Subject: Shielded cage for eight SFP+ modules

Hello,

Our next network switch takes eight SFP+ transceivers side by side. We need one metal cage that guides each module onto its connector, latches it and grounds it, so that the switch passes its emission tests. We expect to buy 200,000 a year, at €3 each or less.

Ports are 14.25 mm apart and must take modules to INF-8074 and SFF-8432, so 14.0 x 8.95 mm inside. A latched module must hold a 90 N pull. It should go in with 18 N at most and, once released, come out with 12.5 N at most. Each gives off up to 2.5 W, and our air blows over the cage, but no air hole may be wider than 3 mm. Service is -55 to 105 °C. Please stay under 40 g, since boards travel with their cages fitted.

The 1.6 mm board is frozen, and the cage goes on after the last soldering, with no more heat. Distances in mm are from the port mouths. Nine rows of holes run back, 14.25 apart. Counted from the right, seen from the front, rows 1, 3, 6 and 8 have plated holes at 11, 21, 31, 39 and 44; rows 2, 4, 7 and 9 at 16, 26, 37 and 46. All eight also have a 0.90 hole at 34.8. Row 5 has only 0.90 holes, at 16, 26, 36 and 46. Across the back, at 48.6, each port has a 0.90 hole at its middle and a plated one 4.3 to the left. Plated holes finish at 0.95 to 1.05. The board starts at 8, bare ground copper lies from 28 to 32, and the connectors start at 35.

The bezel lies 2.6 to 4.3 behind the mouths. Its cut-out is 115.2 x 10.4, with the lower edge 0.225 below the board's top face, and may sit 0.15 off. We want ground contact on all four sides. Our light-pipe clip hooks under a ledge at 14.25 and 33.7 on each side, 6.3 above the board.

Regards

---

**One wall between two ports**

The pitch decides the layout. Eight separate cages would put two walls between neighbours. With 0.25 mm sheet that leaves 14.25 - 0.5 = 13.75 mm, and the standard asks for 14.0. One shared wall leaves exactly 14.0. So I make one long box with seven dividers.

The same sum fixes the sheet. A 0.4 mm wall leaves 13.85 mm. It also breaks the mass limit: the box has about 14,300 mm² of sheet, which at 8.8 g/cm³ weighs 50 g in 0.4 mm and 31 g in 0.25 mm. I take 0.25 mm throughout.

The box splits into a floor and a cover that holds the roof, both side walls and the rear wall. A single wrapper would save a joint, but the latches have to be springs, so the whole wrapper would need spring bronze and plating. The €3 aim decides against that. Only the floor is phosphor bronze, with 2 µm of nickel. Cover and dividers are nickel silver, which stays bare and still conducts at every sheared edge. The floor stops at 34 mm, ahead of the connectors.

**Holding the post, and letting it go**

A latch made as a separate spring would mean eight more pieces. I cut each latch out of the floor instead: a tongue 5.1 mm wide, with a triangular hole whose straight front edge lies 2.35 mm behind the mouth. The post is 0.65 mm deep and the module has 8.95 - 8.55 = 0.4 mm of vertical play. Even with the module against the roof, the post reaches 0.17 mm below the tongue at that edge, so the full sheet thickness bears. Beside the hole about 1.98 mm of width is left: 90 / (1.98 x 0.25) = 182 MPa, well under the bronze's yield of about 550 MPa.

Ahead of the hole the tongue rises into a hump, 0.33 mm above the floor. The module's slider presses this hump down to free the post. On the way in, the post presses it down by 0.58 mm with the module at the roof, and by 0.98 mm with the module on the floor. The free length is about 8.4 mm. On a rigid root the larger stroke gives 3 x 110,000 x 0.98 x 0.25 / (2 x 8.4²) = 573 MPa, which is over yield. The floor behind the root flexes too, and I estimate 330 MPa, still to be tested. A 6 mm tongue would double the rigid-root figure, so the length stays.

The pull runs from the tongue into the floor, then through the dividers' feet into the board. Each foot has about 0.06 mm of play each way along the port, so the latch edge stays where the module expects it.

**Into the board without heat**

Solder posts are out, because the board sees no more heat. A solid press pin would have to cope with holes from 0.95 to 1.05 mm by crushing. I use needle eyes: 1.2 mm across, with a 0.5 mm eye between two beams. In those holes a 0.25 mm thick pin has 0.92 to 1.02 mm of room, so the beams close by 0.17 to 0.28 mm. There are 44 of them, all cut in the outlines of the cover and dividers. The 0.90 mm holes get plain posts 0.8 mm wide.

Shoulders on the pins land on the board and hold the floor 0.25 mm above it. That gap is one sheet thick, just enough for divider tabs folded under the floor.

The hole pattern asks for three outlines of divider: three of kind A with five needle eyes, three of kind B with four, and a centre one with plain posts only. They look alike, so a mix-up is likely. In each kind, two of the four feet that key it into the floor are 2.3 mm wide instead of 2.0, and only its own places have slots long enough for them.

**Closing the gap to the bezel**

The nose is 114.25 x 9.45 mm, so the cut-out leaves 0.475 mm on every side. Conductive foam would fill it, but foam takes a set at 105 °C. Thickness alone would make fingers cut from the cover's own sheet (0.25 / 0.05)³ = 125 times as stiff as fingers of 0.05 mm foil. So I add strips of extra-hard 301 stainless foil. Their arches stand 0.72 mm off the wall, with the crest about 4.1 mm back, under the bezel. The cut-out presses them by 0.25 mm, and by 0.10 to 0.40 mm when it sits 0.15 mm off. I estimate 1 N a finger, to be measured.

The top strip has 40 fingers and each side strip three. The bottom strip is notched around the latches. A fifth strip, under the floor's rear edge, stands 0.54 mm down and is pressed up 0.29 mm by the ground copper.

**Air, guidance and the light pipe**

The roof has twelve vents of 1.3 mm over each port, and side walls and dividers have four each. Near the connectors, small ramps on the walls narrow each port to 13.73 mm and centre the module. On each side wall, two hoods pushed out by 0.45 mm end in a square lower edge 6.3 mm above the board for the light-pipe clip.

**Stamping it and putting it together**

At 200,000 a year, every piece is stamped in a progressive die; only the bottom strip gets its arch afterwards, on a multi-slide. This asks for one thickness per piece, corner reliefs, and an inside bend radius of 0.5 mm on the bronze flanges. The foil needs a flat band for its welds. Apart from strip stock, nothing is bought in.

Dividers could be spot welded, but a weld flange would stand in the port. Tabs that pass through slots and fold flat outside leave the port clear.

1. Lay the floor in a nest and stand the seven dividers in its slots.
2. Lower the cover. Its rear wall stands open by 18°, to pass the dividers' straight rear tabs. Six catches on the side walls snap into windows in the floor's flanges.
3. Shut the rear wall and fold a tab of each side wall behind it.
4. Fold the 39 divider tabs, with mandrels in the ports.
5. Laser weld the five foil strips.
6. Gauge ports, latches and pins.

**Against the brief**

- Ports: met, 14.0 x 8.95 mm at 14.25 mm, apart from the centring ramps.
- 90 N pull: to be tested. The tongue has margin, but the small bearing faces of the feet decide the rest.
- 18 N in, 12.5 N out: to be tested. The latch presses on the post with about 3.6 N at most while it is free to dip; the connector adds its own force.
- Air holes: met by the vents, 1.3 mm against 3 mm at most, but not by the slots along the board, up to 8.6 mm long. Cooling at 2.5 W a port is to be tested.
- -55 to 105 °C: to be tested. All pieces are metal.
- Mass: met, about 32 g with the strips, against 40 g.
- Board: the pins and posts match the hole pattern, and no heat is needed. Pressing in is to be tested.
- Bezel: to be tested at one limit. There are fingers on all four sides, but a cut-out that sits 0.15 mm high stops the tongue, with the foil between, after 0.42 mm at a point 5.6 mm ahead of its root. The hump, 7.92 mm ahead of the root, has then dipped 0.42 x 7.92 / 5.6 = 0.59 mm, so a module on the floor has to ride up 0.98 - 0.59 = 0.39 mm of its 0.4 mm play. A hump 0.48 mm high would ask for about 0.5 mm. As the sum takes the tongue as rigid, a test with the cut-out this high must show that modules go in, and that their slider, which presses the tongue less far through so low a hump, still frees the post. The bottom row's crest is cut away over 3 mm under each divider.
- Light-pipe ledges: met, at 14.25 and 33.7 mm on each side, 6.3 mm above the board.
- €3: not costed; the price of a cage, with its share of the dies, has to be worked out before release. Bare nickel silver, latches cut from the floor and folded tabs serve it.
- 200,000 a year: the progressive dies serve it.

Some weak spots stay open. The slits' round ends may yield locally on the first stroke; their stress has to be worked out with the floor flexing, and wider ends would lower it. The bezel's lower edge stops the tongue early, so a low-lying module has to ride up, by my estimate 0.2 of its 0.4 mm play. With the cut-out 0.15 mm high it needs about 0.39 mm, which leaves next to nothing; if modules stick in that test, I must ask you for relief in the bezel's lower edge under the tongues. The tongue's lip reaches only 0.34 mm below the floor's top face, so entry relies on the post's own lead-in; should posts catch, the lip has to become longer and steeper. Along the board, the rear wall and the side walls beside the connectors leave slots 0.5 mm high and up to 8.6 mm long between their pins, which the emission test must judge. As air passes there too, further shoulders between the pins must first shorten them to 3 mm at most.

design.py (build123d, millimetres) builds the pieces and their assembly, and ends with product, the parts list, where each made piece names the folder of its shop programs. Its other words: bodies: what moves as one, the first standing still; joins: how the copies of a body hold; order: each copy with the way it comes from, and how far; show: about six seconds of the product at work; stands: false if it is held, hung or bolted down; mounted: what a wall, door or bench holds; bends: pressed aside as the other moves; part_of: the larger machine; limbs: a latch, tab or flap that bends as part of its piece; yearly: how many are made in a year; spec: the ratings, loads, sizes and flows of such a product.

FILE: design.py
"""Eight-port ganged SFP+ cage with press-fit pins and EMI springs.

x runs from the mouth to the rear wall, y along the row of ports, z up from the pin tips.
"""
from math import cos, pi, radians, sin, sqrt, tan

from build123d import *


# Ports: SFP cage to INF-8074 and SFF-8432, 14.0 x 8.95 inside
PORTS, PITCH, PORT_H, LENGTH = 8, 14.25, 8.95, 48.7
T, BEND_R, CORNER_R = 0.25, 0.2, 0.12  # body sheet, its inside radius, and the corners of its punches
OUT_R = BEND_R + T
FORM_R = 0.05  # at the roots of lances
GAP = 0.03  # between sheets that lap
HALF = (PORTS * PITCH + T) / 2
PORT_Y = [(i - (PORTS - 1) / 2) * PITCH for i in range(PORTS)]
DIVIDER_Y = [y + PITCH / 2 for y in PORT_Y[:-1]]

# Levels: the pin shoulders land on the host board, one sheet under the floor
SEAT = 2.05
UNDER = SEAT + T
FLOOR = UNDER + T
ROOF = FLOOR + PORT_H
TOP = ROOF + T
BACK = LENGTH - T  # inner face of the rear wall

PIN_W, PIN_R, PIN_NECK, PIN_TIP, SHOULDER_W, SHOULDER_H = 1.35, 1, 0.75, 0.3, 2, 1  # a lozenge, its flanks rounded to 1.2 across
EYE_Z, EYE_L, EYE_W = 1.3, 1.6, 0.5  # the eye runs on past both places where the pin is as wide as its hole
POST_W, POST_BARB, POST_Z, POST_SLANT, POST_X = 0.8, 0.1, 0.6, 0.5, 34.8
ROW_A = [11, 21, 31, 39, 44]  # near wall and dividers A
ROW_B = [16, 26, 37, 46]  # far wall and dividers B
ROW_CENTRE = [16, 26, 36, 46]  # plain posts
DIVIDER_ROWS = [ROW_B, ROW_A, ROW_B, ROW_CENTRE, ROW_A, ROW_B, ROW_A]
REAR_PIN_Y = 4.3  # from the middle of each port

# Vents
VENT_D = 1.3
ROOF_VENT_X, ROOF_VENT_Y = [11.6 + 4.5 * i for i in range(8)], 4
SIDE_VENT_X, SIDE_VENT_Z = [11.4 + 6.7 * i for i in range(4)], 9.5
DIVIDER_VENT_X, DIVIDER_VENT_Z = [13.6 + 10.3 * i for i in range(4)], 7.5

# Tabs and keys of the dividers, and their slots
TAB_W, SMALL_TAB_W, TAB_REACH, TAB_R = 2, 1, 0.9, 0.4
TAB_RISE = T + T / 2  # through one sheet, to the middle of the fold
SLOT_W, SLOT_PLAY = 0.4, 0.4
KEY_W, KEY_PLAY = 2.3, 0.2  # in their round-ended slots the keys set floor and cover to each other along the port
ROOF_TAB_X, ROOF_KEY_X = [7.8, 25.2, 43.2], [16, 34.4]
FOOT_X, FRONT_TAB_X, BACK_TAB_X = [11, 16, 21, 26], 5.2, 31  # through the floor
WIDE_FEET = [(ROW_A, (16, 26)), (ROW_B, (11, 21)), (ROW_CENTRE, (11, 16))]  # each kind seats in its own places only
REAR_TAB_Z, REAR_SLOT_PLAY = 5.8, 0.8  # the rear wall swings shut over these tabs

# Rear corners: the rear wall shuts on a stop tab, and a wrap tab is folded behind it
RELIEF = 1.2
STOP_Z, STOP_REACH, STOP_SLIT_X = (9.15, 11), 0.9, 46.3
STOP_RISE = RELIEF - TAB_RISE - GAP
WRAP_REACH, REAR_GAP = 2, 0.15  # the rear wall passes between the wrap tabs
AJAR = 18  # degrees that the rear wall stands open until the dividers are in

# Forms in the walls
CATCH_X, CATCH_W, CATCH_L, CATCH_H = [10.9, 18.3, 27.2], 1.6, 0.9, 0.3
CATCH_Z = 3.65
STEP_LOSS = sqrt(2) - 1  # the length that a step at 45 degrees takes up, for each mm of its height
HOOD_X, HOOD_Z = [14.25, 33.7], 9.8  # a light-pipe clip rides down over the ramp and hooks under the open lower edge
HOOD_W, HOOD_L, HOOD_H = 1.8, 1.6, 0.45  # lanced, so sheared at its sides too
LUG_Y, LUG_Z, LUG_W, LUG_L, LUG_RISE = 2, 10.4, 1, 1.3, 17
PAD_W, PAD_L, PAD_RISE = 1.1, 2.6, 3  # a ramp that steers the module and gives to a wide one; free at its rear end
SIDE_PAD_X, SIDE_PAD_Z = 40.6, 5.2
DIVIDER_PAD_X, DIVIDER_PAD_Z = 37.7, (4.9, 6.5)

# Floor
FLOOR_L, FLANGE_X, FLANGE_TOP, FLANGE_CHAMFER, FLANGE_RELIEF = 34, 7.5, 5.4, 1.5, 0.5
FLANGE_R = 2 * T  # the least that spring bronze takes
BEND_Y, BEND_Z = HALF + GAP - FLANGE_R, FLOOR + FLANGE_R  # the axis of a flange's bend
NOSE_L = FLANGE_X - FLANGE_RELIEF  # here the side walls stand on the floor
WALL_FOOT = 2.9  # along the flanges they clear the bend
WINDOW_W, WINDOW_PLAY = 2, 0.12  # play over the catch, so that it snaps in before the wall lands on the floor
WINDOW_Z = BEND_Z + 2 * T  # the windows keep clear of the flange's bend
WINDOW_H = CATCH_Z + CATCH_L - STEP_LOSS * CATCH_H + WINDOW_PLAY - WINDOW_Z  # its upper edge locks on the catch's square end

# Latch: tongue and hole to INF-8074, for the module's post of 2.65 x 2.6 x 0.65
LATCH_W, LATCH_SLIT, LATCH_ROOT, LATCH_RISE, LATCH_R = 5.1, 0.45, 8.9, 1.5, 0.75
SLIT_END = LATCH_ROOT + T  # the middle of the slits' round ends; the floor behind them flexes with the tongue
KNEE_X, CREST_X, HUMP_RISE = 1.7, 0.7, 13  # the module's slider presses this hump down, and the hole's edge clears the post
LIP_L, LIP_ANGLE = 0.77, 45
HOLE_X, HOLE_L, HOLE_W = 2.35, 2.8, 3.05
LATCH_SWING = 7.3  # degrees, until the hump too is under the post of a module that lies on the floor

# EMI springs, as they stand before board and panel flatten them; the cut-out of 115.2 x 10.4 is centred over their crests
FOIL, FOIL_R = 0.05, 1  # extra-hard strip
ARCH = [(0, 0), (1.5, 0), (2.6, 0.45), (4.2, 0.7), (6.2, 0)]  # back from the mouth, out from the wall; low enough to spring back
RUN_OUT = ARCH[-1][0] + 1  # cuts that end here are open at the finger tips
SPRING_W, FINGERS_A_PORT, SLIT_W, SLIT_X = PORTS * PITCH, 5, 0.3, 1.3
FINGER_PITCH = PITCH / FINGERS_A_PORT
WALL_Y = [-SPRING_W / 2, *DIVIDER_Y, SPRING_W / 2]
SIDE_SPRING_W, SIDE_FINGERS = 9.1, 3
LATCH_NOTCH_W, LATCH_NOTCH_L = 6.2, 3.3
PARTING_W, PARTING_X = 0.9, 1.1
TAB_NOTCH_W, TAB_NOTCH_X = 3, 4
BOTTOM_FINGERS, TIP_SLOT_W, TIP_SLOT_X = 4, 0.45, (3.8, 5.6)
BOARD_ARCH = [(0, 0), (2, 0), (4.3, 0.5), (5.1, 0.4)]  # forward from the floor's rear edge, down; low enough to spring back
BOARD_FINGERS, BOARD_PITCH, BOARD_SLIT_X, BOARD_NOTCH_X = 6, 2.05, 1.9, 1.2

X, Y, Z = Vector(1, 0, 0), Vector(0, 1, 0), Vector(0, 0, 1)
FROM_X = (Align.MIN, Align.CENTER)
FROM_ROOT = (Align.MIN, Align.CENTER, Align.CENTER)


# Sheet-metal features

def frame(origin, along, out):
    """The place of a strip that runs along one way and bends toward another."""
    return Plane(origin, x_dir=along, z_dir=along.cross(out)).location


def bent_strip(midline, width, radius, thickness=T):
    """Sheet bent along a midline of (along, out) points, its width centred on z."""
    with BuildPart() as strip:
        with BuildSketch():
            with BuildLine():
                FilletPolyline(*midline, radius=radius + thickness / 2)
            trace(line_width=thickness)
        extrude(amount=width / 2, both=True, dir=Z)
    return strip.part


def bend(width, radius, angle=90):
    """A bend of the body sheet about its axis."""
    with BuildPart() as arc:
        with BuildSketch(Plane.YZ):
            with Locations((-radius - T / 2, 0)):
                Rectangle(T, width)
        revolve(axis=Axis.Z, revolution_arc=angle)
    return arc.part


def tab_length(rise, reach):
    return rise + reach - (2 - pi / 2) * (BEND_R + T / 2)


def tab(width, rise, reach, folded=True):
    """A tab that stands out by rise and is folded over by reach, or is still straight."""
    with BuildPart() as lug:
        if folded:
            add(bent_strip([(0, 0), (rise, 0), (rise, reach)], width, BEND_R))
        else:
            Box(tab_length(rise, reach), T, width, align=FROM_ROOT)
        across, tip = (Axis.X, Axis.Y) if folded else (Axis.Y, Axis.X)
        fillet(lug.edges().filter_by(across).group_by(tip)[-1], TAB_R)
    return lug.part


def push_out(places, width, length, path):
    """Shears a strip of the sheet at each place, and pushes it out from its root along a path."""
    strip = bent_strip([(-T, 0), (0, 0), *path], width, FORM_R)
    with Locations(*places):
        Box(length, T, width, align=FROM_ROOT, mode=Mode.SUBTRACT)
        add(strip)


def lances(places, width, length, rise):
    push_out(places, width, length, [(length * cos(radians(rise)), length * sin(radians(rise)))])


def stepped_lances(places, width, length, height):
    """Lances that step out at 45 degrees and run on flat, to a square end."""
    push_out(places, width, length, [(height, height), (length - STEP_LOSS * height, height)])


def shoulder(width=SHOULDER_W):
    with BuildSketch() as block:
        with Locations((0, SEAT)):
            RectangleRounded(width, SHOULDER_H, CORNER_R, align=(Align.CENTER, Align.MIN))
    return block.sketch


def needle_pin():
    with BuildSketch() as pin:
        Polygon((0, 0), (PIN_TIP / 2, 0), (PIN_W / 2, EYE_Z), (PIN_NECK / 2, SEAT), (0, SEAT), align=None)
        fillet(pin.vertices().sort_by(Axis.X)[-1], PIN_R)
        mirror(about=Plane.YZ)
        add(shoulder())
        with Locations((0, EYE_Z)):
            Ellipse(EYE_W / 2, EYE_L / 2, mode=Mode.SUBTRACT)
    return pin.sketch


def post(point, tip=POST_Z):
    """A plain post whose chisel point lies toward +1 or -1, with a barb on the other side."""
    w, heel = POST_W / 2, tip + POST_SLANT
    outline = [(w, tip), (w, WALL_FOOT), (POST_BARB - w, WALL_FOOT), (POST_BARB - w, heel + T + POST_BARB), (-w, heel + T), (-w, heel)]
    with BuildSketch() as plain:
        Polygon(*[(point * x, z) for x, z in outline[::point]], align=None)
        fillet(plain.vertices().sort_by(Axis.Y)[:2], CORNER_R)
    return plain.sketch


def foot_width(row, x):
    """The width of a divider's key or shoulder where it passes through the floor."""
    return KEY_W if any(row == kind and x in wide for kind, wide in WIDE_FEET) else SHOULDER_W


# Cover

def roof_outline():
    with BuildSketch() as roof:
        Rectangle(LENGTH - OUT_R, 2 * (HALF - OUT_R), align=FROM_X)
        with Locations((LENGTH, HALF), (LENGTH, -HALF)):
            Rectangle(2 * RELIEF, 2 * RELIEF, mode=Mode.SUBTRACT)
        with Locations(*[(x, y) for x in ROOF_VENT_X[::2] for y in PORT_Y],
                       *[(x, y + dy) for x in ROOF_VENT_X[1::2] for y in PORT_Y for dy in (-ROOF_VENT_Y, ROOF_VENT_Y)]):
            Circle(VENT_D / 2, mode=Mode.SUBTRACT)
        with Locations(*[(x, y) for x in ROOF_TAB_X for y in DIVIDER_Y]):
            SlotOverall(TAB_W + SLOT_PLAY, SLOT_W, mode=Mode.SUBTRACT)
        with Locations(*[(x, y) for x in ROOF_KEY_X for y in DIVIDER_Y]):
            SlotOverall(KEY_W + KEY_PLAY, SLOT_W, mode=Mode.SUBTRACT)
    return roof.sketch


def side_outline(row):
    """A side wall in x and z, up to the roots of its rear tabs."""
    step, root = POST_X - POST_W / 2, LENGTH - RELIEF
    with BuildSketch() as wall:
        Polygon((0, FLOOR), (NOSE_L, FLOOR), (NOSE_L, WALL_FOOT), (step, WALL_FOOT), (step, FLOOR), (BACK, FLOOR),
                (BACK, STOP_Z[0] - T), (STOP_SLIT_X, STOP_Z[0] - T), (STOP_SLIT_X, STOP_Z[0]), (root, STOP_Z[0]),
                (root, TOP - OUT_R), (0, TOP - OUT_R), align=None)
        with Locations(*[(x, 0) for x in row]):
            add(needle_pin())
        with Locations((POST_X, 0)):
            add(post(-1))
        with Locations(*[(x, SIDE_VENT_Z) for x in SIDE_VENT_X]):
            Circle(VENT_D / 2, mode=Mode.SUBTRACT)
    return wall.sketch


def rear_outline():
    """The rear wall in y and z."""
    edge = HALF - T - REAR_GAP
    side = [(edge, FLOOR), (edge, STOP_Z[1]), (HALF - RELIEF, STOP_Z[1]), (HALF - RELIEF, TOP - OUT_R)]
    with BuildSketch() as wall:
        Polygon(*side, *[(-y, z) for y, z in reversed(side)], align=None)
        with Locations(*[(y + REAR_PIN_Y, 0) for y in PORT_Y]):
            add(needle_pin())
        with Locations(*[(y, 0) for y in PORT_Y]):
            add(post(-1))
        with Locations(*[(y, REAR_TAB_Z) for y in DIVIDER_Y]):
            SlotOverall(TAB_W + REAR_SLOT_PLAY, SLOT_W, rotation=90, mode=Mode.SUBTRACT)
    return wall.sketch


def side_wall(side, row, closed):
    out, y = Y * side, side * (HALF - T / 2)
    with BuildPart() as wall:
        with BuildSketch(Plane.XZ.offset(-y)):
            add(side_outline(row))
        extrude(amount=T / 2, both=True)
        with Locations(frame(((LENGTH - RELIEF) / 2, side * (HALF - OUT_R), TOP - OUT_R), out, -Z)):
            add(bend(LENGTH - RELIEF, BEND_R))
        with Locations(frame((LENGTH - RELIEF, y, sum(STOP_Z) / 2), X, -out)):
            add(tab(STOP_Z[1] - STOP_Z[0], STOP_RISE, STOP_REACH))
        with Locations(frame((BACK, y, REAR_TAB_Z), X, -out)):
            add(tab(TAB_W, TAB_RISE + GAP, WRAP_REACH, closed))
        stepped_lances([frame((x, y, CATCH_Z), Z, out) for x in CATCH_X], CATCH_W, CATCH_L, CATCH_H)
        stepped_lances([frame((x, y, HOOD_Z), -Z, out) for x in HOOD_X], HOOD_W, HOOD_L, HOOD_H)
        lances([frame((SIDE_PAD_X, y, SIDE_PAD_Z), X, -out)], PAD_W, PAD_L, PAD_RISE)
    return wall.part


def rear_wall():
    with BuildPart() as wall:
        with BuildSketch(Plane.YZ.offset(BACK)):
            add(rear_outline())
        extrude(amount=T, dir=X)
        lances([frame((BACK + T / 2, y + dy, LUG_Z), -Z, X) for y in DIVIDER_Y for dy in (-LUG_Y, LUG_Y)], LUG_W, LUG_L, LUG_RISE)
    return wall.part


def make_cover(closed=True):
    """Roof, side walls and rear wall; it leaves the die with the rear wall ajar and the wrap tabs straight."""
    ajar = 0 if closed else AJAR
    hinge = Vector(LENGTH - OUT_R, 0, TOP - OUT_R)
    with BuildPart() as cover:
        with BuildSketch(Plane.XY.offset(ROOF)):
            add(roof_outline())
        extrude(amount=T, dir=Z)
        with Locations(frame(hinge, X, -Z)):
            add(bend(2 * (HALF - RELIEF), BEND_R, 90 - ajar))
        add([rear_wall().rotate(Axis(hinge, -Y), ajar), side_wall(-1, ROW_A, closed), side_wall(1, ROW_B, closed)])
    return cover.part


# Floor

def latch_midline():
    """The tongue from its root to its lip, in x and z."""
    low = UNDER + T / 2
    knee = low + (LATCH_ROOT - KNEE_X) * tan(radians(LATCH_RISE))
    crest = knee + (KNEE_X - CREST_X) * tan(radians(HUMP_RISE))
    lip = (CREST_X - LIP_L * cos(radians(LIP_ANGLE)), crest - LIP_L * sin(radians(LIP_ANGLE)))
    return [(SLIT_END, low), (LATCH_ROOT, low), (KNEE_X, knee), (CREST_X, crest), lip]


def latch_hole():
    with BuildSketch() as hole:
        Polygon((HOLE_X, -HOLE_W / 2 - CORNER_R), (HOLE_X + HOLE_L + CORNER_R, 0), (HOLE_X, HOLE_W / 2 + CORNER_R), align=None)
        fillet(hole.vertices(), CORNER_R)
    return hole.sketch


def floor_outline():
    """The floor between its flanges, open where the tongues lie."""
    with BuildSketch() as plate:
        Rectangle(FLOOR_L, 2 * BEND_Y, align=FROM_X)
        Rectangle(NOSE_L, 2 * HALF, align=FROM_X)
        with Locations(*[(NOSE_L + FLANGE_RELIEF / 2, side * BEND_Y) for side in (-1, 1)]):
            Circle(FLANGE_RELIEF / 2, mode=Mode.SUBTRACT)
        with Locations(*[(0, y) for y in PORT_Y]):
            Rectangle(SLIT_END, LATCH_W + 2 * LATCH_SLIT, align=FROM_X, mode=Mode.SUBTRACT)
        with Locations(*[(SLIT_END, y + side * (LATCH_W + LATCH_SLIT) / 2) for y in PORT_Y for side in (-1, 1)]):
            Circle(LATCH_SLIT / 2, mode=Mode.SUBTRACT)
        for row, y in zip(DIVIDER_ROWS, DIVIDER_Y):
            for x in FOOT_X:
                with Locations((x, y)):
                    SlotOverall(foot_width(row, x) + KEY_PLAY, SLOT_W, mode=Mode.SUBTRACT)
        with Locations(*[(BACK_TAB_X, y) for y in DIVIDER_Y]):
            SlotOverall(SHOULDER_W + SLOT_PLAY, SLOT_W, mode=Mode.SUBTRACT)
        with Locations(*[(FRONT_TAB_X, y) for y in DIVIDER_Y]):
            SlotOverall(SMALL_TAB_W + SLOT_PLAY, SLOT_W, mode=Mode.SUBTRACT)
    return plate.sketch


def flange_outline():
    """A flange in x and z, with the windows that snap over the catches."""
    with BuildSketch() as flange:
        Polygon((FLANGE_X, BEND_Z), (FLOOR_L, BEND_Z), (FLOOR_L, FLANGE_TOP), (FLANGE_X + FLANGE_CHAMFER, FLANGE_TOP),
                (FLANGE_X, FLANGE_TOP - FLANGE_CHAMFER), align=None)
        with Locations(*[(x, WINDOW_Z + WINDOW_H / 2) for x in CATCH_X]):
            RectangleRounded(WINDOW_W, WINDOW_H, CORNER_R, mode=Mode.SUBTRACT)
    return flange.sketch


def flange_notches(side):
    """Cuts through a flange's bend, as x, width and top: one for each pin, and one up into the last near window."""
    pins = [(x, SHOULDER_W + SLOT_PLAY, BEND_Z) for x in (ROW_A if side < 0 else ROW_B) if x < FLOOR_L]
    return pins + [(CATCH_X[-1], WINDOW_W, WINDOW_Z + T)] if side < 0 else pins


def make_floor():
    with BuildPart() as tongue:
        with Locations(frame((0, 0, 0), X, Z)):
            add(bent_strip(latch_midline(), LATCH_W, LATCH_R))
        extrude(latch_hole(), amount=TOP, dir=Z, mode=Mode.SUBTRACT)
    with BuildPart() as floor:
        with BuildSketch(Plane.XY.offset(UNDER)):
            add(floor_outline())
        extrude(amount=T, dir=Z)
        with Locations(*[(0, y, 0) for y in PORT_Y]):
            add(tongue.part)
        for side in (-1, 1):
            with Locations(frame(((FLANGE_X + FLOOR_L) / 2, side * BEND_Y, BEND_Z), Y * side, Z)):
                add(bend(FLOOR_L - FLANGE_X, FLANGE_R))
            with BuildSketch(Plane.XZ.offset(-side * (HALF + GAP + T / 2))):
                add(flange_outline())
            extrude(amount=T / 2, both=True)
            for x, width, top in flange_notches(side):
                with Locations((x, side * HALF, top / 2)):
                    Box(width, 2 * (HALF - BEND_Y), top, mode=Mode.SUBTRACT)
    return floor.part


# Dividers

def divider_tabs(row):
    """Each folded tab as its root in x and z, the way it stands, the way it folds, and its width."""
    under = [x for x in (FRONT_TAB_X, BACK_TAB_X) if x not in row]
    return ([((x, ROOF), Z, -Y, TAB_W) for x in ROOF_TAB_X] + [((x, FLOOR), -Z, -Y, SMALL_TAB_W) for x in under]
            + [((BACK, REAR_TAB_Z), X, Y, TAB_W)])


def divider_outline(row):
    """A divider in x and z, with its flush keys and its pins."""
    with BuildSketch() as plate:
        with Locations((0, (FLOOR + ROOF) / 2)):
            Rectangle(BACK, PORT_H, align=FROM_X)
        fillet(plate.vertices().group_by(Axis.X)[-1].sort_by(Axis.Y)[-1], OUT_R)  # clears the cover's rear bend
        with Locations(*[(x, ROOF) for x in ROOF_KEY_X]):
            RectangleRounded(KEY_W, 2 * T, CORNER_R)
        for x in [x for x in FOOT_X if x not in row]:
            with Locations((x, FLOOR)):
                RectangleRounded(foot_width(row, x), 2 * T, CORNER_R)
        if row == ROW_CENTRE:
            for x, point in zip(row, (-1, 1, -1, 1)):
                with Locations((x, 0)):
                    add([shoulder(foot_width(row, x)), post(point, tip=0)])
        else:
            with Locations(*[(x, 0) for x in row]):
                add(needle_pin())
            with Locations((POST_X, 0)):
                add(post(1))
        with Locations(*[(x, DIVIDER_VENT_Z) for x in DIVIDER_VENT_X]):
            Circle(VENT_D / 2, mode=Mode.SUBTRACT)
    return plate.sketch


def divider(row, folded):
    with BuildPart() as wall:
        with BuildSketch(Plane.XZ):
            add(divider_outline(row))
        extrude(amount=T / 2, both=True)
        lances([frame((DIVIDER_PAD_X, 0, z), X, out) for z, out in zip(DIVIDER_PAD_Z, (-Y, Y))], PAD_W, PAD_L, PAD_RISE)
        for (x, z), along, out, width in divider_tabs(row):
            with Locations(frame((x, 0, z), along, out)):
                add(tab(width, TAB_RISE, TAB_REACH, folded))
    return wall.part


def make_divider_a(folded=True):
    return divider(ROW_A, folded)


def make_divider_b(folded=True):
    return divider(ROW_B, folded)


def make_centre_divider(folded=True):
    return divider(ROW_CENTRE, folded)


# EMI springs

def slits(ys, width, start, end=RUN_OUT):
    with BuildSketch() as cuts:
        with Locations(*[((start + end) / 2, y) for y in ys]):
            SlotOverall(end - start, width)
    return cuts.sketch


def notches(ys, width, start, end=RUN_OUT):
    with BuildSketch() as cuts:
        with Locations(*[((start + end) / 2, y) for y in ys]):
            RectangleRounded(end - start, width, CORNER_R)
    return cuts.sketch


def between(fingers, pitch, middles=(0,)):
    """The places of the slits in rows of fingers."""
    return [y + (i - fingers / 2) * pitch for y in middles for i in range(1, fingers)]


def top_cuts():
    return slits(between(PORTS * FINGERS_A_PORT, FINGER_PITCH), SLIT_W, SLIT_X)

def side_cuts():
    return slits(between(SIDE_FINGERS, SIDE_SPRING_W / SIDE_FINGERS), SLIT_W, SLIT_X)

def bottom_cuts():
    """Room for each latch and each folded tab; the fingers of a port stay joined at their tips."""
    with BuildSketch() as cuts:
        add(notches(PORT_Y, LATCH_NOTCH_W, -LATCH_NOTCH_L, LATCH_NOTCH_L))
        add(notches(WALL_Y, TAB_NOTCH_W, TAB_NOTCH_X))
        add(slits(DIVIDER_Y, PARTING_W, PARTING_X))
        add(slits(between(BOTTOM_FINGERS, FINGER_PITCH, PORT_Y), TIP_SLOT_W, *TIP_SLOT_X))
    return cuts.sketch


def board_cuts():
    """The fingers of each port, and room for the pins and tabs between the ports."""
    with BuildSketch() as cuts:
        add(slits(between(BOARD_FINGERS, BOARD_PITCH, PORT_Y), SLIT_W, BOARD_SLIT_X))
        add(notches(WALL_Y, PITCH - BOARD_FINGERS * BOARD_PITCH + SLIT_W, BOARD_NOTCH_X))
    return cuts.sketch


def spring(arch, width, cuts):
    """Foil on z = 0, arched along x, less its cuts."""
    with BuildPart() as foil:
        with Locations(frame((0, 0, FOIL / 2), X, Z)):
            add(bent_strip(arch, width, FOIL_R, FOIL))
        extrude(cuts, amount=1, dir=Z, both=True, mode=Mode.SUBTRACT)
    return foil.part


def make_top_spring():
    return spring(ARCH, SPRING_W, top_cuts())


def make_side_spring():
    return spring(ARCH, SIDE_SPRING_W, side_cuts())


def make_bottom_spring():
    return spring(ARCH, SPRING_W, bottom_cuts())


def make_board_spring():
    return spring(BOARD_ARCH, SPRING_W, board_cuts())


if __name__ == "__main__":
    divider_a, divider_b, side_spring = make_divider_a(), make_divider_b(), make_side_spring()
    assembly = Compound(children=[
        Location((0, 0, 0)) * make_floor(),  # Floor-1
        Location((0, 0, 0)) * make_cover(),  # Cover-1
        *[Location((0, y, 0)) * divider_a for y, row in zip(DIVIDER_Y, DIVIDER_ROWS) if row == ROW_A],  # Divider A
        *[Location((0, y, 0)) * divider_b for y, row in zip(DIVIDER_Y, DIVIDER_ROWS) if row == ROW_B],  # Divider B
        Location((0, 0, 0)) * make_centre_divider(),  # Centre divider-1
        Location((0, 0, TOP)) * make_top_spring(),  # Top spring-1
        *[Location((0, side * HALF, (UNDER + TOP) / 2), (-90 * side, 0, 0)) * side_spring for side in (-1, 1)],  # Side spring
        Location((0, 0, UNDER), (180, 0, 0)) * make_bottom_spring(),  # Bottom spring-1
        Location((FLOOR_L, 0, UNDER), (0, 180, 0)) * make_board_spring(),  # Board spring-1
    ])

DIVIDERS = [f"Divider {kind}-{n}" for kind in "AB" for n in (1, 2, 3)] + ["Centre divider-1"]
LATCHES = [f"latch {n + 1}" for n in range(PORTS)]
WALL = {"material": "nickel silver", "finish": "nickel silver", "set": True}
SPRING = {"material": "stainless spring steel 301", "finish": "stainless steel", "flexible": True}

product = {
    "name": "1x8 ganged SFP+ cage",
    "yearly": 200000,
    "part_of": "network switch",
    "pieces": {
        "Floor": {"folder": "floor", "material": "phosphor bronze", "finish": "nickel"},
        "Cover": {"folder": "cover", **WALL},
        "Divider A": {"folder": "divider_a", **WALL},
        "Divider B": {"folder": "divider_b", **WALL},
        "Centre divider": {"folder": "centre_divider", **WALL},
        "Top spring": {"folder": "top_spring", **SPRING},
        "Side spring": {"folder": "side_spring", **SPRING},
        "Bottom spring": {"folder": "bottom_spring", **SPRING},
        "Board spring": {"folder": "board_spring", **SPRING},
    },
    "bodies": {"cage": ["Floor-1"]},
    "joins": [
        ["Cover-1", "Floor-1", "snap"],
        # the dividers' tabs pass through slots and are folded flat, not upset
        *[[wall, shell, "stake"] for wall in DIVIDERS for shell in ("Cover-1", "Floor-1")],
        *[[foil, "Cover-1", "weld"] for foil in ("Top spring-1", "Side spring-1", "Side spring-2")],
        *[[foil, "Floor-1", "weld"] for foil in ("Bottom spring-1", "Board spring-1")],
    ],
    "limbs": [{"name": name, "of": "Floor-1", "at": [LATCH_ROOT, y, UNDER + T / 2], "axis": [0, -1, 0], "range": [0, LATCH_SWING],
               "box": [[-1, y - (LATCH_W + LATCH_SLIT) / 2, SEAT - T], [LATCH_ROOT, y + (LATCH_W + LATCH_SLIT) / 2, FLOOR + 1]]}
              for name, y in zip(LATCHES, PORT_Y)],
    "bends": [["Bottom spring-1", "Floor-1"]],  # a pressed tongue takes the finger tips under it along
    "order": [
        {"put": ["Floor-1"]},
        {"put": DIVIDERS, "from": [0, 0, 1], "travel": 10},
        {"put": ["Cover-1"], "from": [0, 0, 1], "travel": 15},
        {"put": ["Top spring-1"], "from": [0, 0, 1], "travel": 5},
        {"put": ["Side spring-1"], "from": [0, -1, 0], "travel": 5},
        {"put": ["Side spring-2"], "from": [0, 1, 0], "travel": 5},
        {"put": ["Bottom spring-1", "Board spring-1"], "from": [0, 0, -1], "travel": 5},
    ],
    "show": [
        *[{"move": {name: LATCH_SWING * (name == pressed) for name in LATCHES}, "seconds": 0.5} for pressed in LATCHES],
        {"move": dict.fromkeys(LATCHES, 0), "seconds": 0.5},
        {"move": dict.fromkeys(LATCHES, LATCH_SWING), "seconds": 1},
        {"move": dict.fromkeys(LATCHES, 0), "seconds": 0.5},
    ],
    "stands": False,
    "mounted": ["Cover-1", *DIVIDERS[:-1]],  # their pins are pressed into the host board; the centre divider's posts only locate
    "spec": {
        "mates": [["Cover-1", "SFP cage"]],  # modules are swapped by their own bails; the cage stays in its board
        "size": [49, 116, 12.5], "grams": 32, "celsius": [-55, 105],
        "loads": [{"on": "Floor-1", "newtons": 90, "way": [-1, 0, 0], "at": [HOLE_X, PORT_Y[0], FLOOR + T]}],  # a pull on a latched module
    },
}
